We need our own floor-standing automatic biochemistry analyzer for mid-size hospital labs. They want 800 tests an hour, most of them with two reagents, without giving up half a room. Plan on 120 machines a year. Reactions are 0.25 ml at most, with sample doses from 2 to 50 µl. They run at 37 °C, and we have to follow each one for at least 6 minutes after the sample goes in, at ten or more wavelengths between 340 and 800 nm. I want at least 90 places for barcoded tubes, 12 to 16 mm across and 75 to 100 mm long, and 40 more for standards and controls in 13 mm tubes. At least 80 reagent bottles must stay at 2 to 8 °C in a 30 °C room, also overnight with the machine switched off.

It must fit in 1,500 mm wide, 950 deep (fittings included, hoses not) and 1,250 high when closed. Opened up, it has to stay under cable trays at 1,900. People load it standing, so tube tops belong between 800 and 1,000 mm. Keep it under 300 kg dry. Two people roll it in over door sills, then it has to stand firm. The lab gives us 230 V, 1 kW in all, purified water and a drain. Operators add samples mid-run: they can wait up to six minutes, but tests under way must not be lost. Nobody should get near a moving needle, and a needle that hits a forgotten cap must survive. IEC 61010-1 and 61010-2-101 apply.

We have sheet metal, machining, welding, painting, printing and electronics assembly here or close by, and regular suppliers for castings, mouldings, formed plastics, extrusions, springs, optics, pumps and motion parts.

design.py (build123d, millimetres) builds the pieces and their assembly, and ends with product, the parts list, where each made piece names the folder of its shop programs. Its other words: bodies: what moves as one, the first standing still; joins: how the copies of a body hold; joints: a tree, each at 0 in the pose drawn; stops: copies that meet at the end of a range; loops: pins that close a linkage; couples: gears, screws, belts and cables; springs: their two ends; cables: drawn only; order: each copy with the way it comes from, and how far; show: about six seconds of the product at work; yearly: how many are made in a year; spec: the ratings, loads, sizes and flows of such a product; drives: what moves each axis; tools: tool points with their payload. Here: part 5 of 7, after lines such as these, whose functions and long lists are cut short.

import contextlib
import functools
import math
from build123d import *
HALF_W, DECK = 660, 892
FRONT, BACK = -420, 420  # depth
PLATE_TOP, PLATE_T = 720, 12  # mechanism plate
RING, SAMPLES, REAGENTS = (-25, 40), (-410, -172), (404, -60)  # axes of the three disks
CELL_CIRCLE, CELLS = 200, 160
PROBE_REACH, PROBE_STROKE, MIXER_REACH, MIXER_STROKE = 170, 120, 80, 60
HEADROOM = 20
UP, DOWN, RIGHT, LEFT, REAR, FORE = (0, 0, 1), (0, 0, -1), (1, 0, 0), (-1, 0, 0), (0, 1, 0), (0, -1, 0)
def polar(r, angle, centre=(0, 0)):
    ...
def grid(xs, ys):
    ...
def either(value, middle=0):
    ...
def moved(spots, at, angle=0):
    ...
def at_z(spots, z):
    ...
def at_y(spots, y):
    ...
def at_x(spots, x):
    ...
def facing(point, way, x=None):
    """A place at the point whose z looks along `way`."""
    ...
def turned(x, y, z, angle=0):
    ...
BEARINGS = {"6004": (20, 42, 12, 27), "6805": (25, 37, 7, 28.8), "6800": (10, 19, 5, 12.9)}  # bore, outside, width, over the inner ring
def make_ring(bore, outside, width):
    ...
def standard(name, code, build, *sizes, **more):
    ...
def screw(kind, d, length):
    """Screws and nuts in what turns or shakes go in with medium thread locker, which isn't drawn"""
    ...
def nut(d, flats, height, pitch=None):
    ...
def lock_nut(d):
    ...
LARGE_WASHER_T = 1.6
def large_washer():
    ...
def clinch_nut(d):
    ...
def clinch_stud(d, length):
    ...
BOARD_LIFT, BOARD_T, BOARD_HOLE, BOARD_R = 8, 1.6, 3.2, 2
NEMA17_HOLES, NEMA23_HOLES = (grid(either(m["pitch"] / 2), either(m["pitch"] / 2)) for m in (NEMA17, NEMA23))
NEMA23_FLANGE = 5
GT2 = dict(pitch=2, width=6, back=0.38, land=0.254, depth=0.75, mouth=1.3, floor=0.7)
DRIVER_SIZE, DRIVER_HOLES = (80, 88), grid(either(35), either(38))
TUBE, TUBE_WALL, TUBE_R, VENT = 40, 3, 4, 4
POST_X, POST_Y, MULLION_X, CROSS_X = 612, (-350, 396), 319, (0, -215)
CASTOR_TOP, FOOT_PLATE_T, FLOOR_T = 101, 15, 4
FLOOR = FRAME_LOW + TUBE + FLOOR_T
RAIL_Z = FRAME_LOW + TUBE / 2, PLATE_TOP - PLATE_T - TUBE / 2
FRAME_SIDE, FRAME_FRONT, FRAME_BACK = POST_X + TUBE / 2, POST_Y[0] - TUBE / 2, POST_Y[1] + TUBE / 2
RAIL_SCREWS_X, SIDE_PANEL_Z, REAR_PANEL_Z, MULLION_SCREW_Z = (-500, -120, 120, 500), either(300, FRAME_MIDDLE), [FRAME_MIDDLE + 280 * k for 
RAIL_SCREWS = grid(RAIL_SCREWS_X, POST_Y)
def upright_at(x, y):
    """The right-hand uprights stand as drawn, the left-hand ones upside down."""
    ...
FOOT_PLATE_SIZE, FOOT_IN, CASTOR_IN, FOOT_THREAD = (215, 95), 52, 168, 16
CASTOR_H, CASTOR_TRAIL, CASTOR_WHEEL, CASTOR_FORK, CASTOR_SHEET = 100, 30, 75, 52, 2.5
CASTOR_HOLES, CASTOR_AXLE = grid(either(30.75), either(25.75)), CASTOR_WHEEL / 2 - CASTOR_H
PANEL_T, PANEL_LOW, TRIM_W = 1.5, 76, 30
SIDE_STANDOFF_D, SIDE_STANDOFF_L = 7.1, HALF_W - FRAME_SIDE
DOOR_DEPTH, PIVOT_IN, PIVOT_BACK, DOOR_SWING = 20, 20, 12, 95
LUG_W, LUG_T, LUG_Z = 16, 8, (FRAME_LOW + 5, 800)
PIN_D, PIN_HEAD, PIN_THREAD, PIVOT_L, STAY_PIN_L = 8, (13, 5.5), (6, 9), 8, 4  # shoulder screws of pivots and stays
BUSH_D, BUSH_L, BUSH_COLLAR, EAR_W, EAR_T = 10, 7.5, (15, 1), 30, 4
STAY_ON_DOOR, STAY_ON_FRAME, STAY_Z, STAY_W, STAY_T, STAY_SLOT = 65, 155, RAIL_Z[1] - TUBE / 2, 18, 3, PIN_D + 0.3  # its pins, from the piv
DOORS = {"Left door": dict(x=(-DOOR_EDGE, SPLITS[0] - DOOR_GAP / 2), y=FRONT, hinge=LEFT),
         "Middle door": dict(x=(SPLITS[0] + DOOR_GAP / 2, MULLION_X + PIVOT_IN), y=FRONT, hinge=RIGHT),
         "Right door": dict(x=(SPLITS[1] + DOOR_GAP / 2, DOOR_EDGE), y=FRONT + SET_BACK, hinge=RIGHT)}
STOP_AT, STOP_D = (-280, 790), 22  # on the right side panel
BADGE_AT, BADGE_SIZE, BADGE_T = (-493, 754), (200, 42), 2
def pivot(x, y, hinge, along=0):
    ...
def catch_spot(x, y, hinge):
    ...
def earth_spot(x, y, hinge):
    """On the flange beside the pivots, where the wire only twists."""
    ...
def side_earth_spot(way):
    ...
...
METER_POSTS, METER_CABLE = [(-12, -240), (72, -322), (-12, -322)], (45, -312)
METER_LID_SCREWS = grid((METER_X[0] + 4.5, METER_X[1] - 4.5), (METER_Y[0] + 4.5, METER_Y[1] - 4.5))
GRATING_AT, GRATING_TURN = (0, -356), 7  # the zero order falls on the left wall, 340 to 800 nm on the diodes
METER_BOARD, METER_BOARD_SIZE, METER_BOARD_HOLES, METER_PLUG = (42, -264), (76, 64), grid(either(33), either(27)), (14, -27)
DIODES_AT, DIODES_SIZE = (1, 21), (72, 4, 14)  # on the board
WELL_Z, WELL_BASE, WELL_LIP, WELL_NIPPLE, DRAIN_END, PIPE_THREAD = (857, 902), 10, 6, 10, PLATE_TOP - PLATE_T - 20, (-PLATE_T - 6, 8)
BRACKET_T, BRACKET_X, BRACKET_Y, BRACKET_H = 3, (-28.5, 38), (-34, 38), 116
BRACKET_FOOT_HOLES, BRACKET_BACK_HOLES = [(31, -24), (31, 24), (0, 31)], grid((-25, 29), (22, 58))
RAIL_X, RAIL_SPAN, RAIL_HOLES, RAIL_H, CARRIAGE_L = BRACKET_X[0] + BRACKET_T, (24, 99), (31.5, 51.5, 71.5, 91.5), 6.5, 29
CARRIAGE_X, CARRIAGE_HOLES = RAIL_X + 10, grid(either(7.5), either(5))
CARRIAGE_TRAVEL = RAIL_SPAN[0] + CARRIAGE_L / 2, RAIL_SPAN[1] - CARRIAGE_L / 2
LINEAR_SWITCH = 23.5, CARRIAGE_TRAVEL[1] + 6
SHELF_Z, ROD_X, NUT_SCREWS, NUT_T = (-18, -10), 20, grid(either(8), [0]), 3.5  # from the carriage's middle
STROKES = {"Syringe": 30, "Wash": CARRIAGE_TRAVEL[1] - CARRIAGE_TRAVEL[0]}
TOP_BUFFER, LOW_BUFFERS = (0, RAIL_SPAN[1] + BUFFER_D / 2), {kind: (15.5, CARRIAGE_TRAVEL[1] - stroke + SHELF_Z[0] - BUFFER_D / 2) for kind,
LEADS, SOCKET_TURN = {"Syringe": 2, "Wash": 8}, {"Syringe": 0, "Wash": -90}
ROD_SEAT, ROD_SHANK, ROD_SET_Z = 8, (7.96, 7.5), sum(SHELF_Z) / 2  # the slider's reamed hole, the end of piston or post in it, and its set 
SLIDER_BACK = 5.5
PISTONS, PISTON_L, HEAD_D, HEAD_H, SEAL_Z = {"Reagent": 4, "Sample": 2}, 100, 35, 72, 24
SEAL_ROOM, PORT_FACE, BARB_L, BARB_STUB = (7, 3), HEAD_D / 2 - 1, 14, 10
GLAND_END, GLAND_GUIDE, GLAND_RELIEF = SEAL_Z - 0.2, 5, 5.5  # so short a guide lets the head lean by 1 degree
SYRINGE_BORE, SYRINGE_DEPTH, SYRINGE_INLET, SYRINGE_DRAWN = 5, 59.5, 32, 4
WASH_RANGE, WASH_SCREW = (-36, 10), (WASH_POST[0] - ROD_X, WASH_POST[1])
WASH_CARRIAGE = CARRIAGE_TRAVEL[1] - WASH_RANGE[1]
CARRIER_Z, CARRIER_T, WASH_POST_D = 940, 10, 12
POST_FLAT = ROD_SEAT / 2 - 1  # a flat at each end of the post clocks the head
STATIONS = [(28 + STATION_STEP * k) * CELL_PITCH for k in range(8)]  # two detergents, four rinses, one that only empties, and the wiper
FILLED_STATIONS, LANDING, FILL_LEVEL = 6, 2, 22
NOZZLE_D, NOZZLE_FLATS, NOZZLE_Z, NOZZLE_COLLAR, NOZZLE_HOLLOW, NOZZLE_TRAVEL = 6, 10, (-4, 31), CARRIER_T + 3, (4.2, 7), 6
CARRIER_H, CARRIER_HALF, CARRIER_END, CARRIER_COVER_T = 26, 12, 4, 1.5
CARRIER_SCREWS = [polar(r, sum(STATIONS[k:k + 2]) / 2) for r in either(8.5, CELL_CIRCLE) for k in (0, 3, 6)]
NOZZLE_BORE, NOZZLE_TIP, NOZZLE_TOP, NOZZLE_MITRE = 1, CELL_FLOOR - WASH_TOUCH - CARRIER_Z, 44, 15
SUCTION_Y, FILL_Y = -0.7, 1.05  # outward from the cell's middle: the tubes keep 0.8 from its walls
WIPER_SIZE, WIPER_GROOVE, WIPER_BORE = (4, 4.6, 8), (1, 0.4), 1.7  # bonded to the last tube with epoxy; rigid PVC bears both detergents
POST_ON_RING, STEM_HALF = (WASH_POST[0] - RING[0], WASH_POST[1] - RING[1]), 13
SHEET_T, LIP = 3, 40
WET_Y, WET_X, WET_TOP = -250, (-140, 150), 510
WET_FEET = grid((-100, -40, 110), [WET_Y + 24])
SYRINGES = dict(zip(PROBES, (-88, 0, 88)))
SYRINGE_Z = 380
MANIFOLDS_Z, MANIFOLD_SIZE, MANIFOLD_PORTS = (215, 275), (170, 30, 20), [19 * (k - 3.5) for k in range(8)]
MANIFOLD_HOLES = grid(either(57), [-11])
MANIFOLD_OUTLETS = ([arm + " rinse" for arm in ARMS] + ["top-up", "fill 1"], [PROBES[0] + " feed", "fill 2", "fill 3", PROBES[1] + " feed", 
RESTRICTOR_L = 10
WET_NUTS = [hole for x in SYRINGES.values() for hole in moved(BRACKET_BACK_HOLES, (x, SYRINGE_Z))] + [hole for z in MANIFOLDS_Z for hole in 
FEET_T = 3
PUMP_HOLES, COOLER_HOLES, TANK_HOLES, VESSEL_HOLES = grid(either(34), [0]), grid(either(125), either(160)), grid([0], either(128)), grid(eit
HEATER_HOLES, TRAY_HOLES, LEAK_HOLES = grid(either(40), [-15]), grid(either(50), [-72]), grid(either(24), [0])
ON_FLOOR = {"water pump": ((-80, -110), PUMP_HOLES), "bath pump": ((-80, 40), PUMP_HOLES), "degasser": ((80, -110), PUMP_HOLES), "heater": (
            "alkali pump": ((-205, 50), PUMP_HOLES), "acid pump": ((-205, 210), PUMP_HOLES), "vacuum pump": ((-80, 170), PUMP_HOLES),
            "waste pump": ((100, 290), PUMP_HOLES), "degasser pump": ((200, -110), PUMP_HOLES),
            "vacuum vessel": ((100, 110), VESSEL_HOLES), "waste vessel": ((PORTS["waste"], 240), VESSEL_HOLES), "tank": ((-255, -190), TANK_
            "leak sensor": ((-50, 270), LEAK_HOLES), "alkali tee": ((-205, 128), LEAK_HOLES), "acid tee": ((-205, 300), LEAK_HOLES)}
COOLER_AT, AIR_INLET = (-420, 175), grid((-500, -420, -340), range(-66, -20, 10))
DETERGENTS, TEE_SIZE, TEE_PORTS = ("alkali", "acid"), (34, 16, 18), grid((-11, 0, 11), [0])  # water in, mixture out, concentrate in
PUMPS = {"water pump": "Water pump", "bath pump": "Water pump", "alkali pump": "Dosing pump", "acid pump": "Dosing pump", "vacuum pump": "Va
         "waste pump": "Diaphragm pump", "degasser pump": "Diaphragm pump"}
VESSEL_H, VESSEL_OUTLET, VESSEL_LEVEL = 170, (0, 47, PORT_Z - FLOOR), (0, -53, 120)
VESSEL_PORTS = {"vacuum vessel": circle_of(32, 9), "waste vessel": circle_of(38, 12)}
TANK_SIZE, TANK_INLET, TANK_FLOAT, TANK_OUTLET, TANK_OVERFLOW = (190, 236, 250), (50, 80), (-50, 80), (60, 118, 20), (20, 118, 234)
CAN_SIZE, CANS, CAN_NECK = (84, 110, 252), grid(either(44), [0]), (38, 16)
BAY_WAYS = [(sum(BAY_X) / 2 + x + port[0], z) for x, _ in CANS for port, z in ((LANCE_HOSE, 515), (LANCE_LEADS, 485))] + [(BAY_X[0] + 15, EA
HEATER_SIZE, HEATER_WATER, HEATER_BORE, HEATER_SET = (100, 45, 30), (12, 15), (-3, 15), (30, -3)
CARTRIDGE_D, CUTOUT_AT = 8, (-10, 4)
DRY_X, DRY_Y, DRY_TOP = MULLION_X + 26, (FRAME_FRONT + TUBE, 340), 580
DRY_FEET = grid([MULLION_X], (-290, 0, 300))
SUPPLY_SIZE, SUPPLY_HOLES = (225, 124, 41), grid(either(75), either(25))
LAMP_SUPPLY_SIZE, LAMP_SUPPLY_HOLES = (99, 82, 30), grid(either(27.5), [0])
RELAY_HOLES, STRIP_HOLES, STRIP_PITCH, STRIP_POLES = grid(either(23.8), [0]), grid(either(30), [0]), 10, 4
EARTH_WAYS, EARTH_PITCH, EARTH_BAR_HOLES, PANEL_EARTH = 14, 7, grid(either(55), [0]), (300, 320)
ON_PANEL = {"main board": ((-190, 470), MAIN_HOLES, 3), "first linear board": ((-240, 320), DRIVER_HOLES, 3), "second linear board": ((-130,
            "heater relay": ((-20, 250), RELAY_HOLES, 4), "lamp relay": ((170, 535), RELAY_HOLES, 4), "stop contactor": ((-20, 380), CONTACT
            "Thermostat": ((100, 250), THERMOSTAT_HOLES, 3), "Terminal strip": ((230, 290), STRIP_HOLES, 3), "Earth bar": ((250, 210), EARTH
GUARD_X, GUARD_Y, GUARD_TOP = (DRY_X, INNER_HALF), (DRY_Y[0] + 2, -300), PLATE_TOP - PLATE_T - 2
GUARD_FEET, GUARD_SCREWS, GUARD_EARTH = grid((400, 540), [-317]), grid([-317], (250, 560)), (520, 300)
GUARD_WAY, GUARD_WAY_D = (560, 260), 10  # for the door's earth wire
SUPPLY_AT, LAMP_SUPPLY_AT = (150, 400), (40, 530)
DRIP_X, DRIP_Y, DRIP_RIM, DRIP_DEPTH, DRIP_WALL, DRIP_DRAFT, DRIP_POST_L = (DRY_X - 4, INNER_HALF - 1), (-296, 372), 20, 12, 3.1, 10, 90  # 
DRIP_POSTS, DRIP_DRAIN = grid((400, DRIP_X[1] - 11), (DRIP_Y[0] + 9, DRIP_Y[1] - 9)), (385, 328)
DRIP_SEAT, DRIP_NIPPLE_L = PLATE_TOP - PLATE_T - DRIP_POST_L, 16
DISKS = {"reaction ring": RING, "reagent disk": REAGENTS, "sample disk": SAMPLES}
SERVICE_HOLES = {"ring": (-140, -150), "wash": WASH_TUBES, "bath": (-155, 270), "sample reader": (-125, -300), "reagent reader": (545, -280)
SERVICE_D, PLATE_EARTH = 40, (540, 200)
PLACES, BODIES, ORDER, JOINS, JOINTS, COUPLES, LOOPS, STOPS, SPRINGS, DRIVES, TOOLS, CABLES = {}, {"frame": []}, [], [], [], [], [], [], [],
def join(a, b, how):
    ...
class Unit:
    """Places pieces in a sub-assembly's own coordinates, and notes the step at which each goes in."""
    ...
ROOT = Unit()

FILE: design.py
def arm_drive(name, at, heading, drive, swing, code=0, **_):
    kind, stroke = ("Mixer", MIXER_STROKE) if "mixer" in name else ("Probe", PROBE_STROKE)
    fixed = ROOT.within(turned(*at, PLATE_TOP, drive))
    hub = fixed.within(turned(0, 0, 0, heading - drive), name + " hub")
    foot = fixed.within(Pos(0, 0, FOOT_Z), name + " foot")
    shaft = foot.within(turned(0, 0, 0, heading - drive), name)
    outer, motor_z, top = SIDE_X + ARM_PLATE_T, lift_motor_z(stroke), FOOT_HALF
    with fixed.group(name + " drive", UP, 420):
        seat = fixed.put("Bearing block")
        for z in (-14, -7):
            fixed.bearing("6805", z, hub.body)
        fixed.each("Spring post", FORE, [(SPRING_X, -BLOCK_HALF, SPRING_TOP)], 20)
        with hub.group(name + " hub", DOWN, 80):
            sleeve = hub.put("Swing hub")
            hub.put("Swing code disk", turned(0, 0, HUB_FOOT - CODE_T, HOME_SLOT + code), DOWN)
            hub.each(screw("Button", 3, 6), DOWN, at_z(CODE_SCREWS, HUB_FOOT - CODE_T))
        with fixed.group(name + " side", RIGHT, 80):
            side = fixed.put(kind + " side plate")
            fixed.switch((SIDE_X, *SWING_SWITCH), LEFT, UP)
            fixed.switch((SIDE_X, *LIFT_SWITCH), LEFT, REAR)
            buffers = fixed.each("Buffer", LEFT, [(SIDE_X, 0, z) for z in buffer_levels(stroke)])
            lift_motor, lift_pinion = fixed.within(facing((outer, BELT_Y, motor_z), LEFT, UP)).stepper("Arm motor", name + " lift rotor", "Arm pinion", outer - BELT_X - 11.5)
            fixed.each(screw("Cap", 3, 8), LEFT, [(SIDE_X, BELT_Y + y, motor_z + z) for y, z in NEMA17_HOLES])
            fixed.each("Idler spacer", LEFT, [(SIDE_X, BELT_Y, IDLER_Z)])
            idler = fixed.within(body=name + " idler").each("Idler", LEFT, [(BELT_X, BELT_Y, IDLER_Z)])[0]
            fixed.each("Idler pin", LEFT, [(SIDE_X, BELT_Y, IDLER_Z)])
        fixed.each(screw("Cap", 4, 10), RIGHT, at_x(SIDE_SCREWS, outer))
        fixed.put("Head plate")
        fixed.each(screw("Button", 3, 10), UP, at_z(BLOCK_SCREWS, ARM_PLATE_T))
        wheel = hub.put("Swing pulley")
        swing_motor, swing_pinion = fixed.within(turned(SWING_CENTRES, 0, 0, -90)).stepper("Arm motor", name + " swing rotor", "Arm pinion", SWING_BELT_Z - 11.5)
        fixed.each(screw("Cap", 3, 8), UP, [(SWING_CENTRES + x, y, ARM_PLATE_T) for x, y in NEMA17_HOLES])
        swing_belt = fixed.put("Swing belt", Pos(0, 0, SWING_BELT_Z), in_place="wound")  # the endless belts are slipped over their pulleys
        with foot.group(name + " foot", LEFT, 80):
            slider = foot.put("Foot block")
            for z in (top - 10, top - 5):
                foot.bearing("6800", z, name)
            foot.put("Foot retainer", Pos(0, 0, top))
            foot.each(screw("Button", 3, 6), UP, at_z(RETAINER_SCREWS, top + RETAINER_T))
            foot.each("Guide roller", RIGHT, [(FOOT_REAR, 0, 0)])
            foot.put("Spring hanger", way=FORE)
            foot.each(screw("Button", 3, 14), FORE, at_y(HANGER_SCREWS, -BLOCK_HALF))
            foot.each("Spring post", FORE, [(SPRING_X, -BLOCK_HALF, SPRING_FOOT)])
        spline = hub.step([hub.add(kind + " spline nut"), shaft.add(kind + " spline shaft", Pos(0, 0, top))], UP, 160)
        hub.each(screw("Set", 4, 10), LEFT, [(1.5 - SPLINE_NUT_D / 2 - 10, 0, HUB_SET_Z)])
        shaft.put("Foot sleeve", Pos(0, 0, top - 10 - FOOT_SLEEVE), DOWN)
        shaft.put(nut(10, 16, 5, 0.75), Pos(0, 0, top - 15 - FOOT_SLEEVE), DOWN)
        lift_belt = fixed.put(kind + " lift belt", facing((BELT_X, BELT_Y, IDLER_Z), LEFT, DOWN), in_place="wound")
        clamp = foot.put("Belt clamp", facing((BELT_X, CLAMP_Y, 0), REAR, RIGHT), path=[(0, 2, 0), (-60, 0, 0)])
        foot.each(screw("Button", 3, 8), REAR, at_y(CLAMP_SCREWS, CLAMP_Y + CLAMP_T))
        low = (SPRING_X, SPRING_Y, FOOT_Z + SPRING_FOOT + SPRING_POST_D / 2)
        spring = fixed.put("Balance spring", Pos(*low), LEFT)
        fixed.within(facing((outer, *ARM_BOARD), RIGHT, REAR)).board("Driver board", DRIVER_HOLES)
    fixed.each(screw("Cap", 4, 12), UP, at_z(ARM_FIXINGS, ARM_PLATE_T))

    lift = (HEADROOM - stroke, HEADROOM)
    fixed.joint(name + " swing", "hinge", "frame", hub.body, (0, 0, 0), UP, [a - heading for a in swing], after={name + " lift": HEADROOM})
    fixed.joint(name + " lift", "slide", hub.body, name, (0, 0, 0), UP, lift, after=DIPS[name])
    foot.joint(name + " foot", "hinge", name, foot.body, (0, 0, top - 5), UP)
    fixed.joint(name + " idler", "hinge", "frame", name + " idler", (BELT_X, BELT_Y, IDLER_Z), LEFT)
    LOOPS.append({"between": ["frame", foot.body], "type": "slot", "at": foot.point((SIDE_X + 2, 0, 0)), "axis": foot.way(RIGHT), "along": UP})
    COUPLES.extend([{"follows": name + " swing rotor", "drive": name + " swing", "between": [swing_pinion, wheel], "belt": swing_belt},
                    {"follows": name + " lift rotor", "drive": name + " lift", "ratio": 360 / (PINION_TEETH * GT2["pitch"]), "between": [lift_pinion, clamp], "belt": lift_belt},
                    {"follows": name + " idler", "drive": name + " lift rotor", "between": [idler, lift_pinion], "belt": lift_belt}])
    STOPS.extend({"joint": name + " lift", "at": end, "between": [slider, buffer]} for end, buffer in zip(lift[::-1], buffers))
    SPRINGS.append({"copy": spring, "from": [foot.body, fixed.point(low)], "to": ["frame", fixed.point((*low[:2], low[2] + BALANCE_LENGTH))]})
    # Rated: 0.4 of the holding torque, which the motor keeps at speed; 4 : 1 on the swing, 40 mm a turn on the lift.
    DRIVES.extend([{"joint": name + " swing", "by": swing_motor, "rated": 0.66, "peak": 1.6, "speed": 200 if kind == "Mixer" else 250, "brake": False},
                   {"joint": name + " lift", "by": lift_motor, "rated": 26, "peak": 60, "speed": 250 if kind == "Mixer" else 400, "brake": False}])


def head_covers(head, kind, sizes):
    head.put(kind + " shell", way=DOWN, travel=140)
    head.put(kind + " cover")
    head.each(screw("Tapping", 2.9, 13), DOWN, [(x, 0, -SHELL_FLOOR) for x in sizes["screws"]])


def probe_head(name, at, heading, **_):
    head = ROOT.within(turned(*at, PROBE_Z, heading), name)
    tool = head.within(Pos(PROBE_REACH, 0, 0))
    moving = tool.within(body=name + " needle")
    with head.group(name + " head", UP, 140):
        head.pressed("Beam bush", UP, [(0, 0, BEAM_T)], head.put("Probe beam"))
        guide = tool.put("Probe guide", way=DOWN)
        head.put("Probe board", Pos(PROBE_BOARD_X, 0, PROBE_BOARD_Z))
        head.each(screw("Button", 3, 6), UP, [(PROBE_BOARD_X + x, y, PROBE_BOARD_Z + PROBE_BOARD_T) for x, y in PROBE_BOARD_HOLES])
        spring = tool.put("Crash spring", Pos(0, 0, HOLDER_COLLAR[1]), DOWN)
        with moving.group(name + " needle", DOWN, 60):
            holder = moving.put("Needle holder")
            needle = moving.put(name.split()[-2].capitalize() + " needle", way=DOWN)
        flag = moving.put("Crash flag", Pos(0, 0, GUIDE_TOP))
        moving.put("Needle union")
        head_covers(head, "Probe", PROBE_HEAD)
        head.each(screw("Button", 3, 6), DOWN, [(*NOSE_SCREW, -SHELL_FLOOR)])
    head.each(screw("Set", 4, 8), LEFT, [(-HEAD_FLAT[0] - 8, 0, HUB_SET_DROP)], 15)
    join(needle, holder, "solder")  # silver brazed with a torch
    tool.joint(name + " crash", "slide", name, moving.body, (0, 0, 0), UP, (0, CRASH_TRAVEL))
    STOPS.extend([{"joint": name + " crash", "at": 0, "between": [flag, guide]}, {"joint": name + " crash", "at": CRASH_TRAVEL, "between": [holder, guide]}])
    SPRINGS.append({"copy": spring, "from": [moving.body, tool.point((0, 0, HOLDER_COLLAR[1]))], "to": [name, tool.point((0, 0, HOLDER_COLLAR[1] + CRASH_SPRING["fitted_length"]))]})
    TOOLS.append({"on": needle, "at": tool.point((0, 0, NEEDLE_TIP)), "payload_kg": 0.001})


def mixer_head(name, at, heading, **_):
    head = ROOT.within(turned(*at, MIXER_Z, heading), name)
    tool = head.within(Pos(MIXER_REACH, 0, 0))
    spinning = tool.within(body=name + " paddle")
    with head.group(name + " head", UP, 70):
        head.pressed("Beam bush", UP, [(0, 0, BEAM_T)], head.put("Mixer beam"))
        motor = tool.step([tool.add("Stir motor", Pos(0, 0, BEAM_T)), spinning.add("Stir motor rotor", Pos(0, 0, BEAM_T))])
        tool.each(screw("Cap", 2, 6), DOWN, [(x, 0, 0) for x in STIR_SCREWS])
        low, high = [(d / 2 + 3, 0, z) for d, z in zip((PADDLE_D, STIR_SHAFT), COUPLING_SET_Z)]
        spinning.put("Paddle coupling", way=DOWN)
        spinning.each(screw("Set", 2, 3), RIGHT, [high], 15)
        paddle = spinning.put("Paddle", way=DOWN)
        spinning.each(screw("Set", 2, 3), RIGHT, [low], 15)
        head_covers(head, "Mixer", MIXER_HEAD)
    head.each(screw("Set", 4, 6), LEFT, [(-HEAD_FLAT[0] - 6, 0, HUB_SET_DROP)], 15)
    tool.joint(name + " paddle", "hinge", name, spinning.body, (0, 0, BEAM_T), UP)
    DRIVES.append({"joint": name + " paddle", "by": motor, "rated": 0.002, "peak": 0.005, "speed": 18000, "brake": False})
    TOOLS.append({"on": paddle, "at": tool.point((0, 0, PADDLE_TIP)), "payload_kg": 0.001})


def weld(name, at, way, *mates):
    copy = ROOT.put(name, at, way)
    for mate in mates:
        join(copy, mate, "weld")  # MIG fillets
    return copy


def castor(name, at):
    seat = ROOT.within(at)
    fork, wheel = seat.within(body=name + " fork"), seat.within(body=name + " wheel")
    seat.step([seat.add("Castor plate"), fork.add("Castor fork"), wheel.add("Castor wheel", facing((-CASTOR_TRAIL, 0, CASTOR_AXLE), REAR))], DOWN)
    for x, y in CASTOR_HOLES:
        seat.put(screw("Button", 8, 12), facing((x, y, -CASTOR_SHEET), DOWN), path=[(0, 0, -12.3), (0, math.copysign(18, y), 0), (0, 0, -100)])
    seat.joint(name + " swivel", "hinge", "frame", fork.body, (0, 0, -7), UP)
    seat.joint(name + " wheel", "hinge", fork.body, wheel.body, (-CASTOR_TRAIL, 0, CASTOR_AXLE), REAR)


def frame():
    front, back = POST_Y
    first = ROOT.put("Front rail", Pos(0, front, RAIL_Z[0]))
    fronts = [weld("Front upright", upright_at(x, front), (math.copysign(1, x), 0, 0), first) for x in either(POST_X)]
    mullion = weld("Mullion", Pos(MULLION_X, front, 0), UP, first)
    top = weld("Front rail", Pos(0, front, RAIL_Z[1]), FORE, *fronts, mullion)
    head = weld("Mullion head", Pos(MULLION_X, front, 0), UP, top)
    sides = [[weld("Cross rail", Pos(x, 0, z), REAR, post) for z in RAIL_Z] for x, post in zip(either(POST_X), fronts)]
    middles = [weld("Cross rail", Pos(x, 0, z), REAR, rail) for x, z, rail in zip(CROSS_X, RAIL_Z, (first, top))]
    backs = [weld("Rear upright", upright_at(x, back), REAR, *rails) for x, rails in zip(either(POST_X), sides)]
    last, upper = [weld("Long rail", Pos(0, back, z), REAR, *backs, rail) for z, rail in zip(RAIL_Z, middles)]
    corners = []
    for k, side in enumerate((-1, 1)):
        z = CASTOR_TOP + FOOT_PLATE_T / 2
        for y, along, up, post, rail in ((FRAME_FRONT, (-side, 0, 0), (0, 0, -side), fronts[k], first), (FRAME_BACK, FORE, (0, 0, -side), backs[k], last)):
            corners.append(Unit(facing((side * FRAME_SIDE, y, z), up, along)))
            weld("Foot plate", corners[-1].at, DOWN, post, rail, sides[k][0])
    for sizes, mates in zip(DOORS.values(), ([fronts[0]] * 2, (first, head), [fronts[1]] * 2)):
        for z, along, mate in zip((*LUG_Z, STAY_Z), (0, 0, STAY_ON_FRAME), (*mates, top)):
            weld("Long lug" if sizes["y"] == FRONT else "Short lug", Pos(*pivot(**sizes, along=along), z), FORE, mate)
    for k, corner in enumerate(corners):
        x, y, _ = corner.point((CASTOR_IN, FOOT_IN, 0))
        along = corner.way(RIGHT)
        castor(f"castor {k + 1}", turned(x, y, CASTOR_TOP, math.degrees(math.atan2(along[1], along[0]))))
        foot = ROOT.within(Pos(*corner.point((FOOT_IN, FOOT_IN, 0))[:2], 0))
        with foot.group(f"foot {k + 1}", DOWN, 40):
            foot.put("Levelling foot")
            foot.put(nut(FOOT_THREAD, 24, 8), Pos(0, 0, CASTOR_TOP - 8))
    seats = [(rail, UP, [(x, y, z + TUBE / 2) for x in RAIL_SCREWS_X]) for rail, (y, z) in zip((first, top, last, upper), grid(POST_Y, RAIL_Z))]
    seats += [(post, REAR, at_y(grid([x], REAR_PANEL_Z), FRAME_BACK)) for post, x in zip(backs, either(POST_X))] + [(mullion, REAR, [(MULLION_X, FRAME_FRONT + TUBE, MULLION_SCREW_Z)])]
    seats += [(rail, FORE, [(x, FRAME_FRONT, z) for name in FRONT_GUARDS for x, z in guard_screws(name) if z == level]) for rail, level in zip((first, top), RAIL_Z)]
    for tube, way, points in seats:
        for copy in ROOT.each("Rivet nut", way, points, 20):
            join(copy, tube, "crimp")
    ROOT.put("Floor", Pos(0, 0, FLOOR), REAR, 850)
    ROOT.each(screw("Button", 6, 20), UP, at_z(RAIL_SCREWS, FLOOR))


def linear_drive(name, kind, fixed, drawn, piston=None, after=None, **rating):
    """Motor, rail and slider on their bracket, with the carriage's middle at z = drawn. Gives the slider's unit."""
    moving, top = fixed.within(Pos(0, 0, drawn), name), CARRIAGE_TRAVEL[1] - drawn
    span, seat = (top - STROKES[kind], top), RAIL_X + RAIL_H - 3.5
    fixed.switch((RAIL_X, *LINEAR_SWITCH), RIGHT, REAR)
    buffers = fixed.each("Buffer", RIGHT, at_x([LOW_BUFFERS[kind], TOP_BUFFER], RAIL_X))
    _, carriage = fixed.step([fixed.add("Rail"), moving.add("Carriage")], RIGHT)
    fixed.each(screw("Cap", 3, 6), RIGHT, at_x(grid([0], RAIL_HOLES[:2]), seat))
    fixed.each(screw("Cap", 3, 6), RIGHT, at_x(grid([0], RAIL_HOLES[2:]), seat), aside={carriage: [0, 0, -30]})
    if piston:
        moving.put(piston, Pos(ROD_X, 0, SHELF_Z[1]), DOWN, 180)
    with moving.group(name + " slider", path=[(0, 0, -8), (8, 0, 0), (0, -80, 0)]):
        slider = moving.put("Slider")
        flanged = moving.put(kind + " lead nut", Pos(0, 0, SHELF_Z[0]), DOWN)
        moving.each(screw("Cap", 3, 10), DOWN, [(0, y, SHELF_Z[0] - NUT_T) for y, _ in NUT_SCREWS])
    moving.each(screw("Button", 3, 8), RIGHT, at_x(CARRIAGE_HOLES, CARRIAGE_X + SLIDER_BACK))
    if piston:
        moving.each(screw("Set", 4, 5), RIGHT, [(ROD_X + ROD_SHANK[0] / 2 + 5, 0, ROD_SET_Z)], 15)
    motor = fixed.step([fixed.add(kind + " motor", turned(0, 0, 0, SOCKET_TURN[kind])), fixed.add(kind + " lead screw", body=name + " screw")], DOWN, 110)
    fixed.each(screw("Button", 3, 6), UP, at_z(NEMA17_HOLES, BRACKET_T), 10)
    fixed.joint(name, "slide", "frame", name, (RAIL_X + 5, 0, drawn), UP, span, **({"after": after} if after else {}))
    fixed.joint(name + " screw", "hinge", "frame", name + " screw", (0, 0, 0), UP)
    COUPLES.append({"follows": name + " screw", "drive": name, "ratio": -360 / LEADS[kind], "between": [motor[1], flanged], "unit": True})
    STOPS.extend({"joint": name, "at": end, "between": pair} for end, pair in zip(span, ([slider, buffers[0]], [carriage, buffers[1]])))
    DRIVES.append({"joint": name, "by": motor, **rating, "brake": False})
    return moving


def syringe(arm):
    name, kind, drawn = arm.replace(" arm", " syringe"), arm.split()[-2].capitalize(), CARRIAGE_TRAVEL[1] - SYRINGE_DRAWN
    fixed = ROOT.within(turned(SYRINGES[arm], WET_Y + BRACKET_X[0], SYRINGE_Z, -90))
    head = fixed.within(turned(ROD_X, 0, BRACKET_H, 180))  # its valve lies back over the panel's top
    with fixed.group(name + " unit", RIGHT, 80):
        fixed.put("Linear bracket")
        head.put(kind + " gland", way=DOWN, travel=35)
        with head.group(name + " head", UP, 70):
            head.put("Syringe head")
            head.put(kind + " piston seal", Pos(0, 0, GLAND_END), DOWN)
            head.fittings("Tube fitting", UP, {arm + " syringe out": (0, 0, HEAD_H)})
            head.fittings("Syringe valve", RIGHT, {arm + " fill": (PORT_FACE, 0, SYRINGE_INLET)})
        linear_drive(name, "Syringe", fixed, drawn, kind + " piston", rated=100, peak=300, speed=40)
    fixed.each(screw("Button", 4, 10), RIGHT, at_x(BRACKET_BACK_HOLES, RAIL_X))


def on_floor(name):
    return ROOT.within(Pos(*ON_FLOOR[name][0], FLOOR))


def manifold(z):
    return ROOT.within(facing((0, WET_Y, z), FORE, RIGHT))

def wet_side():
    def stand(place, name, thickness=FEET_T):
        unit = on_floor(place)
        copy = unit.put(name, travel=30)
        for hole in at_z(ON_FLOOR[place][1], thickness):
            unit.each(screw("Button", 4, 8) if thickness < 10 else screw("Cap", 4, 35), UP, [hole], 280)
        return unit, copy

    cooler = ROOT.within(Pos(*COOLER_AT, FLOOR))
    cooler.step([cooler.add("Condenser"), cooler.add("Compressor"), cooler.add("Coolant tank")], UP, 30)
    cooler.each(screw("Button", 6, 16), UP, at_z(COOLER_HOLES, FEET_T))
    cooler.each(lock_nut(6), DOWN, at_z(COOLER_HOLES, -FLOOR_T), path=[(0, 0, -12), (30, 0, 0), (0, 0, -80)])
    for place, name in PUMPS.items():
        stand(place, name)
    for place in ("degasser", "leak sensor"):
        stand(place, place.capitalize())
    for name in DETERGENTS:
        stand(name + " tee", "Mixing tee")
    for place in VESSEL_PORTS:
        stand(place, place.capitalize())[0].fittings("Level switch", FORE, {place + " level": VESSEL_LEVEL}, 15)
    heater, _ = stand("heater", "Heater block", HEATER_SIZE[2])
    for end, way in (("in", LEFT), ("out", RIGHT)):
        heater.fittings("Large barb", way, {"heater " + end: (way[0] * HEATER_SIZE[0] / 2, *HEATER_WATER)}, 15)
    heater.each("Cartridge heater", RIGHT, [(HEATER_SIZE[0] / 2, *HEATER_BORE)], 65)
    heater.each(screw("Set", 4, 8), UP, [(*HEATER_SET, HEATER_BORE[1] + 3.975 + 8)])
    heater.put("Thermal cut-out", Pos(*CUTOUT_AT, HEATER_SIZE[2]))
    heater.each(screw("Cap", 3, 5), UP, at_z(moved(CUTOUT_HOLES, CUTOUT_AT), HEATER_SIZE[2] + CUTOUT_FLANGE))
    tank, _ = stand("tank", "Tank")
    tank.fittings("Valve", UP, {"water inlet": (*TANK_INLET, TANK_SIZE[2])})
    tank.each("Float switch", UP, [(*TANK_FLOAT, TANK_SIZE[2])], 185)

    with ROOT.group("wet panel", UP, 30):
        ROOT.pressed(clinch_nut(4), REAR, at_y(WET_NUTS, WET_Y + SHEET_T), ROOT.put("Wet panel"))
    ROOT.each(screw("Button", 4, 8), UP, at_z(WET_FEET, FLOOR + SHEET_T))
    length, _, t = MANIFOLD_SIZE
    for level, bar, outlets in zip(("lower", "upper"), map(manifold, MANIFOLDS_Z), MANIFOLD_OUTLETS):
        bar.put("Manifold")
        bar.each(screw("Cap", 4, 25), UP, at_z(MANIFOLD_HOLES, t))
        bar.each("Restrictor", UP, [(x, 0, t) for x in MANIFOLD_PORTS[:len(outlets)]])
        ports = {label: (x, 0, t + RESTRICTOR_L) for label, x in zip(outlets, MANIFOLD_PORTS)}
        feeds = {label: ports.pop(label) for label in outlets if label.endswith("feed")}
        if feeds:
            bar.fittings("Barb", UP, feeds)
        bar.fittings("Valve", UP, ports)
        bar.fittings("Large barb", RIGHT, {level + " manifold right": (length / 2, 0, t / 2)}, 15)
        bar.fittings("Large barb" if level == "lower" else "Plug", LEFT, {level + " manifold left": (-length / 2, 0, t / 2)}, 15)
    manifold(MANIFOLDS_Z[0]).each("Pressure switch", UP, [(MANIFOLD_PORTS[-1], 0, t)])
    for arm in SYRINGES:
        syringe(arm)


def on_panel(at):
    return ROOT.within(facing((DRY_X, *at), RIGHT, REAR))


def dry_side():
    with ROOT.group("electrics", UP, 30):
        panel = ROOT.put("Electrics panel")
        for place in ("heater relay", "lamp relay"):
            on_panel(ON_PANEL[place][0]).pressed(clinch_nut(4), DOWN, at_z(RELAY_HOLES, -SHEET_T), panel)
        on_panel(PANEL_EARTH).within(turned(0, 0, -SHEET_T, 180)).earth_stud("panel", panel, SHEET_T)
        for name, at, holes, d, length in (("Main supply", SUPPLY_AT, SUPPLY_HOLES, 4, 8), ("Lamp supply", LAMP_SUPPLY_AT, LAMP_SUPPLY_HOLES, 3, 6)):
            on_panel(at).put(name)
            on_panel(at).each(screw("Button", d, length), DOWN, at_z(holes, -SHEET_T))
        for place, (at, holes, d) in ON_PANEL.items():
            if "board" in place:
                on_panel(at).board("Main board" if place == "main board" else "Driver board", holes)
            else:
                on_panel(at).put(place.split()[1].capitalize() if place.islower() else place)
                on_panel(at).each(screw("Button", d, 2 * d), UP, at_z(holes, FEET_T))
    ROOT.each(screw("Button", 4, 8), UP, at_z(DRY_FEET, FLOOR + SHEET_T))
    ROOT.each(screw("Button", 6, 20), REAR, [(MULLION_X, DRY_Y[0] + SHEET_T, MULLION_SCREW_Z)])
    with ROOT.group("electrics guard", UP, 580):
        guard = ROOT.put("Electrics guard")
        ROOT.within(facing((GUARD_EARTH[0], GUARD_Y[1] - PANEL_T, GUARD_EARTH[1]), REAR, RIGHT)).earth_stud("guard", guard, PANEL_T)
        ROOT.pressed("Guard bush", REAR, at_y([GUARD_WAY], GUARD_Y[1]), guard)
    ROOT.each(screw("Button", 4, 6), UP, at_z(GUARD_FEET, FLOOR + PANEL_T))
    ROOT.each(screw("Button", 4, 6), RIGHT, at_x(GUARD_SCREWS, DRY_X + PANEL_T))


def mechanism_plate():
    top = ROOT.within(Pos(0, 0, PLATE_TOP))
    with top.group("mechanism plate", UP, 160):
        top.pressed("Service bush", UP, at_z(SERVICE_HOLES.values(), 0), top.put("Mechanism plate"))
        top.within(facing((*PLATE_EARTH, -PLATE_T), DOWN, RIGHT)).earth_screw("plate")
    top.each(screw("Cap", 6, 30), UP, at_z(RAIL_SCREWS, 0))


def disk_drive(name):
    fixed = ROOT.within(Pos(*DISKS[name], PLATE_TOP))
    turning, width, code_z = fixed.within(body=name), BEARINGS["6004"][2], WHEEL_Z[0] - CODE_T
    with fixed.group(name + " spindle", UP, 60):
        housing = fixed.put("Spindle housing")
        join(fixed.bearing("6004", -PLATE_T, name, DOWN)[1], housing, "press")
        turning.put("Spindle spacer", Pos(0, 0, width - PLATE_T), travel=70)
        upper, _ = fixed.bearing("6004", HOUSING_TOP - width, name)
        join(upper, turning.put("Rotor spindle" if name == "reaction ring" else "Tray spindle", travel=110), "press")
        turning.put("Key", facing((SPINDLE_D / 2 - KEY_SEAT, 0, KEY_Z), RIGHT, UP), RIGHT, 10)
    fixed.each(screw("Cap", 5, 16), UP, at_z(HOUSING_SCREWS, HOUSING_FLANGE[1]))
    wheel = turning.put("Disk pulley", way=DOWN)
    turning.put("Disk code wheel", Pos(0, 0, code_z), DOWN)
    turning.each(screw("Button", 3, 5), DOWN, [(*CODE_SCREW, code_z)])
    turning.put(nut(SPINDLE_D, 30, 10, 1), Pos(0, 0, code_z - 10), DOWN)
    with fixed.group(name + " sensor", path=[(-10, 0, 0), (0, 0, -70)]):
        fixed.put("Switch angle", Pos(ANGLE_FACE, 0, -PLATE_T))
        fixed.switch((ANGLE_FACE, 0, code_z + 0.5), RIGHT, UP)
    fixed.each(screw("Button", 4, 10), DOWN, at_z(ANGLE_SCREWS, -PLATE_T - ANGLE_SIZE[2]))
    fixed.step([fixed.add("Motor standoff", facing((*spot, -PLATE_T), DOWN)) for spot in MOTOR_POSTS], DOWN)
    with fixed.group(name + " motor", DOWN, 60):
        fixed.put("Motor plate", Pos(0, 0, MOTOR_PLATE_Z))
        motor, pinion = fixed.within(turned(0, DISK_CENTRES, MOTOR_PLATE_Z, 180)).stepper("Disk motor", name + " rotor", "Disk pinion", DISK_BELT_Z - 13 - MOTOR_PLATE_Z)
        fixed.each(screw("Cap", 4, 10), DOWN, at_z(moved(NEMA23_HOLES, (0, DISK_CENTRES)), MOTOR_PLATE_Z - NEMA23_FLANGE))
        fixed.within(facing((*DISK_BOARD, MOTOR_PLATE_Z), DOWN, RIGHT)).board("Driver board", DRIVER_HOLES)
    fixed.each(screw("Button", 4, 12), DOWN, at_z(MOTOR_POSTS, MOTOR_PLATE_Z))
    loop = fixed.put("Disk belt", turned(0, 0, DISK_BELT_Z, 90), in_place="wound")
    fixed.joint(name, "hinge", "frame", name, (0, 0, HOUSING_TOP - width / 2), UP)
    COUPLES.append({"follows": name + " rotor", "drive": name, "between": [pinion, wheel], "belt": loop})
    DRIVES.append({"joint": name, "by": motor, "rated": 4.5, "peak": 9, "speed": 240 if name == "reaction ring" else 180, "brake": False})


def drip_tray():
    for x, y in DRIP_POSTS:
        ROOT.each("Drip standoff", DOWN, [(x, y, PLATE_TOP - PLATE_T)], path=[(0, 0, -55), (540 - x, 0, 0), (0, 720, 0)])
    with ROOT.group("drip tray", path=[(0, 0, -2), (0, 720, 0)]):
        tray = ROOT.put("Drip tray", Location((0, 0, DRIP_SEAT), (180, 0, 0)))
        join(ROOT.fittings("Drip nipple", DOWN, {"drip tray": (*DRIP_DRAIN, DRIP_SEAT - DRIP_WALL - DRIP_DEPTH)})[0], tray, "glue")
    ROOT.each(screw("Button", 4, 10), DOWN, at_z(DRIP_POSTS, DRIP_SEAT - DRIP_WALL))


def tub(name):
    at = DISKS[name]
    seat = ROOT.within(turned(*at, PLATE_TOP, TUB_TURN[at]))
    rise = READER_RISE * (at == SAMPLES)
    seat.each("Cold post" if at == REAGENTS else "Tub post", UP, at_z(TUB_POSTS, 0))
    seat.each("Reader post" if rise else "Tub post", UP, at_z(READER_POSTS, 0))
    with seat.group(name + " tub", UP, 200):
        bowl = seat.put("Cold tub" if at == REAGENTS else "Sample tub")
        join(seat.put("Standpipe", way=DOWN), bowl, "solder")
        join(seat.put("Tub drain", Pos(*TUB_DRAIN, -30), DOWN), bowl, "solder")
        if at == REAGENTS:
            join(seat.put("Cooling coil", turned(0, 0, 0, COIL_TURN), DOWN), bowl, "solder")
            join(seat.each("Tub sensor", DOWN, [(*TUB_SENSOR, TUB_FLOOR)])[0], bowl, "glue")
            jacket = seat.put("Foam jacket", way=DOWN, travel=120)
            join(jacket, bowl, "glue")
            join(seat.put("Tub pane", way=RIGHT, travel=20), bowl, "glue")
            floor = seat.put("Foam floor", way=DOWN, travel=120)
            join(floor, jacket, "glue")
            for sleeve, spot in [("Drain sleeve", (*TUB_DRAIN, 0))] + [("Leg sleeve", leg) for leg in at_z(moved(coil_legs(), (0, 0), COIL_TURN), COIL_END)]:
                join(seat.put(sleeve, Pos(*spot), DOWN, 100), floor, "glue")
    seat.each(screw("Button", 4, 10), UP, at_z(TUB_POSTS, TUB_FLOOR + TUB_T))
    seat.put("Barcode reader", Pos(0, 0, rise), RIGHT, 20)
    seat.each(screw("Button", 4, 10), UP, at_z(READER_POSTS, TUB_FLOOR + rise + 3))


def reaction_bath():
    ring = ROOT.within(Pos(*RING, BATH_Z[0]))
    ring.each("Bath post", UP, at_z(BATH_POSTS + LAMP_POSTS + METER_POSTS, PLATE_TOP - BATH_Z[0]))
    with ring.group("bath"):
        bath = ring.put("Bath")
        for r, way in ((BATH_R[1] - 4.5, FORE), (BATH_R[0] + 4.5, REAR)):
            join(ring.each("Bath window", way, [(0, -r, BEAM_UP)], 10)[0], bath, "glue")
        join(ring.put("Overflow pipe", Pos(*OVERFLOW_AT, OVERFLOW_Z[0] - BATH_Z[0]), DOWN), bath, "glue")
        ring.fittings("Large barb", DOWN, {label: (*spot, 0) for label, spot in BATH_PORTS.items()})
        ring.each(nut(PORT_D, 16, 5, 1), UP, at_z(BATH_PORTS.values(), BATH_FLOOR))
        ring.each("Thermistor", DOWN, [(*BATH_PROBE, 0)])
        ring.each(nut(5, 8, 2.5), UP, [(*BATH_PROBE, BATH_FLOOR)])
        ring.fittings("Valve", DOWN, {"bath drain": (*BATH_DRAIN, 0)})
        ring.within(turned(0, 0, 0, LEVEL_ANGLE)).fittings("Level switch", RIGHT, {"bath level": (BATH_R[1], 0, LEVEL_Z - BATH_Z[0])}, 15)
    ring.each(screw("Cap", 4, 16), UP, at_z(BATH_POSTS, BATH_FLOOR))
    with ring.group("lamp"):
        house = ring.put("Lamp house")
        join(ring.each("Lamp lens", FORE, [(0, LAMP_Y[0] + 4, BEAM_UP)])[0], house, "glue")
        ring.each("Lamp", REAR, [(0, LAMP_Y[1], BEAM_UP)])
        ring.each(screw("Set", 4, 5), UP, [(*LAMP_SET, BEAM_UP + 7.95 + 5)])
        ring.each("Lamp cut-out", DOWN, [(*LAMP_CUTOUT, 0)])
        ring.each(screw("Cap", 3, 5), DOWN, at_z(moved(CUTOUT_HOLES, LAMP_CUTOUT), -CUTOUT_FLANGE))
        for end, way in (("in", LEFT), ("out", RIGHT)):
            ring.fittings("Large barb", way, {"lamp " + end: (way[0] * LAMP_HALF, *LAMP_WATER)})
    ring.each(screw("Button", 4, 45), UP, at_z(LAMP_POSTS, OPTICS_H))
    with ring.group("photometer"):
        body = ring.put("Photometer body")
        ring.put("Grommet", Pos(*METER_CABLE, 0), travel=10)
        join(ring.each("Slit", REAR, [(0, METER_Y[1] - METER_WALL, BEAM_UP)], x=UP)[0], body, "glue")
        join(ring.each("Field lens", REAR, [(0, METER_Y[1] - 3.5, BEAM_UP)])[0], body, "glue")
        join(ring.put("Grating", turned(*GRATING_AT, METER_FLOOR, GRATING_TURN)), body, "glue")
        seat = ring.within(Pos(*METER_BOARD, METER_FLOOR))
        seat.each("Board standoff", UP, at_z(METER_BOARD_HOLES, 0))
        with seat.group("photometer board", UP, 60):
            laminate = seat.put("Photometer board", Pos(0, 0, BOARD_LIFT))
            join(seat.put("Diode array", Pos(*DIODES_AT, BOARD_LIFT + BOARD_T)), laminate, "solder")
        seat.each(screw("Cap", 3, 6), UP, at_z(METER_BOARD_HOLES, BOARD_LIFT + BOARD_T))
    ring.each(screw("Button", 4, 12), UP, at_z(METER_POSTS, METER_FLOOR))
    ring.put("Photometer lid")
    ring.each(screw("Button", 3, 8), UP, at_z(METER_LID_SCREWS, OPTICS_H + METER_LID_T))


def rinse_wells():
    for arm, (at, way) in WELLS.items():
        with ROOT.group(arm + " well", UP, 60):
            pipe = ROOT.put("Well pipe", Pos(*DRAINS[arm], PLATE_TOP))
            ROOT.put(nut(PIPE_D, 13, 4, 1), Pos(*DRAINS[arm], PLATE_TOP), DOWN)
            join(ROOT.put("Rinse well", turned(*at, WELL_Z[0], way)), pipe, "glue")
        ROOT.put(nut(PIPE_D, 13, 4, 1), Pos(*DRAINS[arm], PLATE_TOP - PLATE_T - 4), DOWN, 60)


NOZZLES = [f"nozzle {k + 1}" for k in range(len(STATIONS))]
LANDED = dict.fromkeys(NOZZLES, LANDING)


def wash_lift():
    """It comes down at a sixth of its current: a nozzle that meets a rim stalls it with 20 N."""
    fixed = ROOT.within(Pos(*WASH_SCREW, PLATE_TOP))
    with fixed.group("wash lift unit"):
        fixed.put("Linear bracket")
        moving = linear_drive("wash lift", "Wash", fixed, WASH_CARRIAGE, after=LANDED, rated=40, peak=120, speed=150)
        moving.put("Wash post", Pos(ROD_X, 0, SHELF_Z[1]))
        moving.each(screw("Set", 4, 5), RIGHT, [(ROD_X + POST_FLAT + 5, 0, ROD_SET_Z)], 15)
    fixed.each(large_washer(), UP, at_z(BRACKET_FOOT_HOLES, BRACKET_T), 15)
    fixed.each(screw("Button", 4, 12), UP, at_z(BRACKET_FOOT_HOLES, BRACKET_T + LARGE_WASHER_T), 15)


def station(k):
    """A nozzle's place, with its y outward."""
    return ROOT.within(turned(*polar(CELL_CIRCLE, STATIONS[k], RING), CARRIER_Z, STATIONS[k] - 90), NOZZLES[k])


def suction_spot(k, z):
    """The last tube ends inside the wiper."""
    return 0, SUCTION_Y * (k < FILLED_STATIONS), z + WIPER_GROOVE[1] * (k == len(STATIONS) - 1)


def wash_head():
    head, bodies = ROOT.within(Pos(*RING, CARRIER_Z), "wash lift"), []
    with head.group("wash head"):
        carrier = head.put("Wash carrier")
        for k, name in enumerate(NOZZLES):
            nozzle = station(k)
            with nozzle.group(name, UP, 80):
                bodies.append(nozzle.put("Nozzle body" if k < FILLED_STATIONS else "Wiper body" if name == NOZZLES[-1] else "Dryer body"))
                tube = nozzle.put("Suction tube", Pos(*suction_spot(k, NOZZLE_TIP)), travel=80)
                join(tube, bodies[k], "solder")  # silver brazed with a torch
                if k < FILLED_STATIONS:
                    join(nozzle.put("Fill tube", turned(0, FILL_Y, 0, 90), travel=80), bodies[k], "solder")
            spring = nozzle.put("Nozzle spring", Pos(0, 0, NOZZLE_COLLAR), body=head.body)
            nozzle.joint(name, "slide", head.body, name, (0, 0, CARRIER_T / 2), UP, (0, NOZZLE_TRAVEL))
            SPRINGS.append({"copy": spring, "from": [name, nozzle.point((0, 0, NOZZLE_COLLAR))], "to": [head.body, nozzle.point((0, 0, CARRIER_H))]})
        wiper = nozzle.put("Wiper", Pos(0, 0, NOZZLE_TIP), DOWN, 15)
        join(wiper, tube, "glue")
        cover = head.put("Carrier cover")
        head.each(screw("Button", 3, 6), UP, at_z(CARRIER_SCREWS, CARRIER_H + CARRIER_COVER_T))
    head.each(screw("Set", 4, 10), RIGHT, [(POST_ON_RING[0] + POST_FLAT + 10, POST_ON_RING[1], CARRIER_T / 2)], 12)
    for name, body in zip(NOZZLES, bodies):
        STOPS.extend([{"joint": name, "at": 0, "between": [body, carrier]}, {"joint": name, "at": NOZZLE_TRAVEL, "between": [body, cover]}])
    TOOLS.append({"on": wiper, "at": nozzle.point((0, 0, NOZZLE_TIP)), "payload_kg": 0.01})


def disk_load(name):
    """Hub, tray or rotor, and what it carries."""
    seat = ROOT.within(Pos(*DISKS[name], ROTOR_SEAT if name == "reaction ring" else TRAY_SEAT), name)
    with seat.group(name + " hub"):
        hub = seat.put("Disk hub")
        join(seat.put(standard("Dowel 4x12", "ISO2338 4x12", make_dowel, DOWEL_D, 12), Pos(*DOWEL_AT, -8)), hub, "press")
    seat.each(screw("Set", 5, 10), RIGHT, [(SPIGOT_D / 2 - 1 + 10, 0, 7 - DISK_HUB_H)], 30)
    if name == "reaction ring":
        carrier = seat.put("Rotor")
        for angle in SEGMENT_ANGLES:
            seat.put("Cuvette segment", turned(0, 0, ROTOR_T, angle), travel=40)
        seat.each("Thumb screw", UP, at_z(all_segments(THUMB_SCREWS), ROTOR_T + SEGMENT_T))
    else:
        kind = name.split()[0].capitalize()
        low = -TRAY_HEIGHTS[kind]
        with seat.group(name + " tray", UP, 90):
            carrier = seat.put(kind + " tray floor", Pos(0, 0, low - TRAY_T))
            seat.each(kind + " tray standoff", UP, at_z(TRAY_POSTS, low))
            seat.each(screw("Button", 4, 10), DOWN, at_z(TRAY_POSTS, low - TRAY_T))
            if kind == "Sample":
                for k in range(RACKS):
                    seat.put("Sample rack", turned(0, 0, low, RACK_MIDDLE + 360 * k / RACKS))
                seat.each(screw("Button", 4, 6), UP, at_z(all_racks(RACK_SCREWS), low + RACK_T))
            seat.put(kind + " tray")
            seat.each(screw("Button", 4, 10), UP, at_z(TRAY_POSTS, TRAY_T))
        if name == "reagent disk":
            held = [seat.add(bottle, turned(0, 0, low, start + 360 * k / BOTTLES)) for bottle, start in zip(("Outer bottle", "Inner bottle"), BOTTLE_STARTS) for k in range(20, 25)]
        else:
            held = [seat.add("Sample tube", Pos(*spot, low - TUBE_FOOT)) for spot in TUBE_SPOTS[:9]]
        for copy in seat.step(held, UP, 80):
            join(copy, carrier, "rests")
    seat.put("Disk knob", Pos(0, 0, ROTOR_T if name == "reaction ring" else TRAY_T))
    TOOLS.append({"on": carrier, "at": seat.point((0, 0, 0)), "payload_kg": {"reaction ring": 0.1, "reagent disk": 5, "sample disk": 2}[name]})


def side_panels():
    spots = grid(POST_Y, SIDE_PANEL_Z)
    post = standard("Clinch standoff M5x28", "STANDOFF M5x28", make_ring, 5, SIDE_STANDOFF_D, SIDE_STANDOFF_L)
    for name, way, inward in (("Left side panel", LEFT, RIGHT), ("Right side panel", RIGHT, LEFT)):
        with ROOT.group(name.lower(), way, 60):
            panel = ROOT.put(name)
            for copy in ROOT.step([ROOT.add(post, facing(p, inward)) for p in at_x(spots, way[0] * HALF_W)], way, 35):
                join(copy, panel, "press")
            ROOT.within(facing(side_earth_spot(way), FORE, LEFT)).earth_stud(name, panel, PANEL_T)
            if way == RIGHT:
                ROOT.fittings("Stop button", way, {"stop button": (HALF_W, *STOP_AT)}, 45)
                ROOT.each("Stop button nut", inward, [(HALF_W - PANEL_T, *STOP_AT)], 45)
        for hole in at_x(spots, way[0] * (FRAME_SIDE - TUBE_WALL)):
            ROOT.each(screw("Cap", 5, 12), inward, [hole], 50)


def can_bay():
    with ROOT.group("can bay", path=[(0, 0, 6), (0, -260, 0)]):
        ROOT.pressed("Guard bush", REAR, at_y(BAY_WAYS, BAY_BACK), ROOT.put("Can bay"))
    ROOT.each(screw("Button", 4, 6), UP, at_z(BAY_FEET, FLOOR + BAY_WALL), path=[(0, 0, BAY_TOP + 15 - FLOOR), (0, -260, 0)])
    tray = on_floor("spill tray")
    spill_tray = tray.put("Spill tray", path=[(0, 0, 6), (0, -240, 0)])
    tray.each(screw("Button", 4, 8), UP, at_z(TRAY_HOLES, FEET_T), path=[(0, 0, 20), (0, -110, 0)])
    for name, spot in zip(DETERGENTS, CANS):
        with tray.group(name + " can", path=[(0, 0, 90), (0, -240, 0)]):
            can = tray.put("Detergent can", Pos(*spot, FEET_T))
            tray.fittings("Suction lance", UP, {name + " lance": (*spot, FEET_T + CAN_SIZE[2] + CAN_NECK[1])}, 280)
        join(can, spill_tray, "rests")


def front_guards():
    for name in FRONT_GUARDS:
        ROOT.put(name, way=FORE, travel=200)
        ROOT.each(screw("Button", 6, 16), FORE, at_y(guard_screws(name), FRAME_FRONT - (CLEAR_GUARD_T if name == "Middle guard" else PANEL_T)))


def doors():
    for name, sizes in DOORS.items():
        body, toward, spot = name.lower(), -sizes["hinge"][0], catch_spot(**sizes)
        (x, y), on_door, on_frame = [pivot(**sizes, along=along) for along in (0, STAY_ON_DOOR, STAY_ON_FRAME)]
        catch = ROOT.put("Door catch", Pos(*spot, PLATE_TOP), FORE)
        ROOT.each(screw("Button", 3, 8), UP, at_z(moved(CATCH_HOLES, spot), PLATE_TOP + 3))
        swinging, seats = ROOT.within(body=body), [(x, y, z + LUG_T) for z in LUG_Z]
        with swinging.group(body, FORE, 60):
            leaf = swinging.put(name)
            ears = [swinging.put("Pivot ear", Pos(x, y, z + BUSH_COLLAR[1]), REAR) for _, _, z in seats]
            for ear in (*ears, swinging.put("Stay ear", Pos(*on_door, STAY_Z), REAR)):
                join(ear, leaf, "weld")  # TIG, before the powder coat
            for ear, seat in zip(ears, seats):
                join(swinging.put("Pivot bush", Pos(*seat), DOWN, 12), ear, "press")
            stay = ROOT.put("Door stay", turned(*on_door, STAY_Z - STAY_PIN_L, 90 - 90 * toward), REAR, body=body + " stay")
            swinging.each("Stay screw", DOWN, [(*on_door, STAY_Z)])
            swinging.within(facing(earth_spot(**sizes), (toward, 0, 0), (0, -toward, 0))).earth_stud(name, leaf, PANEL_T)
            if name == "Left door":
                join(swinging.put("Badge", facing((BADGE_AT[0], FRONT, BADGE_AT[1]), FORE, RIGHT), FORE), leaf, "glue")
        ROOT.each("Pivot screw", UP, seats, path=[(0, 0, PIVOT_L + PIN_THREAD[1] + 2), (30 * toward, 14, 0)])
        stop = ROOT.each("Stay screw", DOWN, [(*on_frame, STAY_Z)], path=[(0, 0, -20), (0, 17, 0), (0, 0, -590)])[0]
        ROOT.joint(body, "hinge", "frame", body, (x, y, LUG_Z[1] + LUG_T), (0, 0, -toward), (0, DOOR_SWING), holds_by="hand")  # shut, the latch holds it with 30 N
        ROOT.joint(body + " stay", "hinge", body, body + " stay", (*on_door, STAY_Z - STAY_PIN_L / 2), UP)
        LOOPS.append({"between": [body + " stay", "frame"], "type": "slot", "at": [*on_frame, STAY_Z - STAY_PIN_L / 2], "axis": UP, "along": RIGHT})
        STOPS.extend([{"joint": body, "at": 0, "between": [leaf, catch]}, {"joint": body, "at": DOOR_SWING, "between": [stay, stop]}])

def gas_spring(name, x, way):
    """A strut, its rod toward the wall, with the bracket at its foot. Both hang loose from the hood until that is on its hinges."""
    hinges, along = ROOT.within(Pos(0, HINGE_Y, DECK + HINGE_Z), "hood"), Vector(0, STRUT_FOOT[0] - STRUT_TIP[0], STRUT_FOOT[1] - STRUT_TIP[1]).normalized()
    strut = hinges.within(Plane((x - way[0] * BALL_RISE, *STRUT_TIP), x_dir=along, z_dir=way).location)
    seat = hinges.within(facing((x, 0, STRUT_FOOT[1]), (0, 0, way[0]), way), "frame")
    at_hood, at_wall = Pos(0, 0, -STRUT_RISE), Location((STRUT_SHORT - STRUT_L, 0, STRUT_RISE), (180, 0, 0))
    washer = standard("Large washer M6", "large washer M6, 6.4 x 18 x 1.6, 200 HV", make_ring, *STUD_WASHER, material="steel", finish="zinc steel", grams=2.8)
    strut.put(washer, Pos(0, 0, -BALL_RISE), travel=20)
    _, tube, rod, _ = strut.step([strut.add("Strut tube stud", at_hood), strut.add("Strut tube", at_hood, name), strut.add("Strut rod", at_wall, name + " rod"), strut.add("Strut rod stud", at_wall, "frame")], UP, 20)
    strut.put(washer, Pos(STRUT_SHORT, 0, STRUT_RISE), travel=20, body="frame")
    with seat.group(name + " bracket", RIGHT, 15):
        seat.pressed(clinch_nut(6), RIGHT, [(STRUT_BRACKET_T, STRUT_FOOT[0], 0)], seat.put("Strut bracket"))
    strut.joint(name, "hinge", "hood", name, (0, 0, 0), UP)
    strut.joint(name + " rod", "slide", name, name + " rod", (STRUT_SHORT, 0, 0), RIGHT)
    LOOPS.append({"between": [name + " rod", "frame"], "at": strut.point((STRUT_SHORT, 0, 0)), "axis": RIGHT})
    return seat, [tube, rod]


def hood():
    top = ROOT.within(Pos(0, 0, DECK))
    lifted = top.within(body="hood")
    roof, hinges = lifted.within(ROOF), top.within(Pos(0, HINGE_Y, HINGE_Z))
    with top.group("rear wall"):
        wall = top.put("Rear wall")
        top.pressed(clinch_nut(4), DOWN, at_z(moved(HINGE_SCREWS, (0, HINGE_Y)) + COVER_SCREWS, HOOD_H - SKIN - WALL_T), wall)
    top.each(screw("Cap", 4, 16), UP, at_z(WALL_POSTS, WALL_T))
    with lifted.group("hood", UP, 240):
        shell = lifted.put("Hood")
        join(lifted.put("Grip", way=REAR), shell, "glue")
        lifted.put("Hood magnet", Pos(*HOOD_SWITCH_AT, MAGNET_Z), DOWN, 30)
        lifted.each(screw("Tapping", 2.9, 13), DOWN, at_z(moved(HOOD_SWITCH_HOLES, HOOD_SWITCH_AT), MAGNET_Z + MAGNET_COUNTERBORE))
        join(lifted.put("Window", Pos(0, 0, -BOND), DOWN, 220), shell, "glue")  # elastic polyurethane
        with roof.group("hood frame", DOWN, 250):
            stiffener = roof.put("Hood frame")
            for x, way in zip(STIFFENER_X, (LEFT, RIGHT)):
                roof.pressed(clinch_nut(6), way, [(x, *STRUT_TOP)], stiffener)
            roof.pressed(clinch_nut(4), DOWN, [(x, -y, STIFFENER_Z) for x, y in HINGE_SCREWS], stiffener)
            for stud in roof.step([roof.add(clinch_stud(4, 18), facing(p, DOWN)) for p in at_z(CLIP_STUDS, ROOF_SKIN[1])], UP, 20):
                join(stud, stiffener, "press")
        join(stiffener, shell, "glue")
        roof.step([roof.add("Window clip", Pos(x, CLIP_Y, STIFFENER_Z)) for x in CLIPS_X], DOWN)
        roof.each(lock_nut(4), DOWN, at_z(CLIP_STUDS, STIFFENER_Z - CLIP_T))
        struts = [gas_spring(name, *seat) for name, seat in zip(("left strut", "right strut"), STRUT_SEATS)]
    sides = ((hinges, HINGE_SCREWS), (roof, [(x, -y) for x, y in HINGE_SCREWS]))
    hinges.step([hinges.add("Hinge pad", Pos(x, 0, ROOF_SKIN[1])) for x in HINGES_X], UP, 15)
    roof.each("Hinge sleeve", UP, at_z(sides[1][1], ROOF_SKIN[1]), 15)
    for x in HINGES_X:
        hinges.step([hinges.add("Fixed leaf", Pos(x, 0, 0)), roof.add("Moving leaf", Pos(x, 0, 0))])
    for side, holes in sides:
        side.each(screw("Button", 4, 12), UP, at_z(holes, LEAF_T - HINGE_RISE))
    for seat, _ in struts:  # with the hood raised to its stop, the brackets lie on the wall without load
        seat.each(screw("Button", 4, 8), REAR, at_y(STRUT_BRACKET_HOLES, WALL_T))
    top.put("Rear cover", way=REAR, travel=80)
    top.each(screw("Sunk", 4, 12), UP, at_z(COVER_SCREWS, HOOD_H))
    hinges.joint("hood", "hinge", "frame", "hood", (HINGES_X[1], 0, 0), LEFT, (0, HOOD_SWING), holds_by=struts[0][1])  # the gas in both struts holds it open
    STOPS.extend([{"joint": "hood", "at": 0, "between": [shell, "Deck-1"]}, {"joint": "hood", "at": HOOD_SWING, "between": [stiffener, wall]}])


def on_rear_panel(at):
    return ROOT.within(facing((at[0], REAR_FACE, at[1]), REAR, LEFT))


def rear_panel():
    with ROOT.group("rear panel", REAR, 60):
        panel = ROOT.put("Rear panel")
        ROOT.within(facing((REAR_EARTH[0], REAR_FACE, REAR_EARTH[1]), FORE, LEFT)).earth_stud("Rear panel", panel, PANEL_T)
        ROOT.pressed(clinch_nut(4), FORE, at_y(HATCH_SCREWS, FRAME_BACK), panel)
        fan = on_rear_panel(FAN_AT)
        fan.put("Fan", facing((0, 0, -PANEL_T), DOWN), DOWN)
        fan.each(screw("Tapping", 4.8, 13), UP, at_z(FAN_HOLES, 0))
        for name, at in [("Mains inlet", spot) for spot in INLETS] + [("Network socket", LAN_AT)]:
            on_rear_panel(at).put(name)
            on_rear_panel(at).each(screw("Tapping", 2.9, 9.5), UP, at_z(INLET_HOLES, 3))
        ROOT.fittings("Bulkhead barb", REAR, {label: (x, REAR_FACE, PORT_Z) for label, x in PORTS.items()})
        ROOT.each(nut(PORT_D, 16, 5, 1), FORE, [(x, FRAME_BACK, PORT_Z) for x in PORTS.values()])
    ROOT.each(screw("Button", 6, 16), REAR, at_y(grid(either(POST_X), REAR_PANEL_Z), REAR_FACE))
    ROOT.put("Rear hatch", way=REAR)
    ROOT.each(screw("Button", 4, 6), REAR, at_y(HATCH_SCREWS, REAR_FACE + PANEL_T))
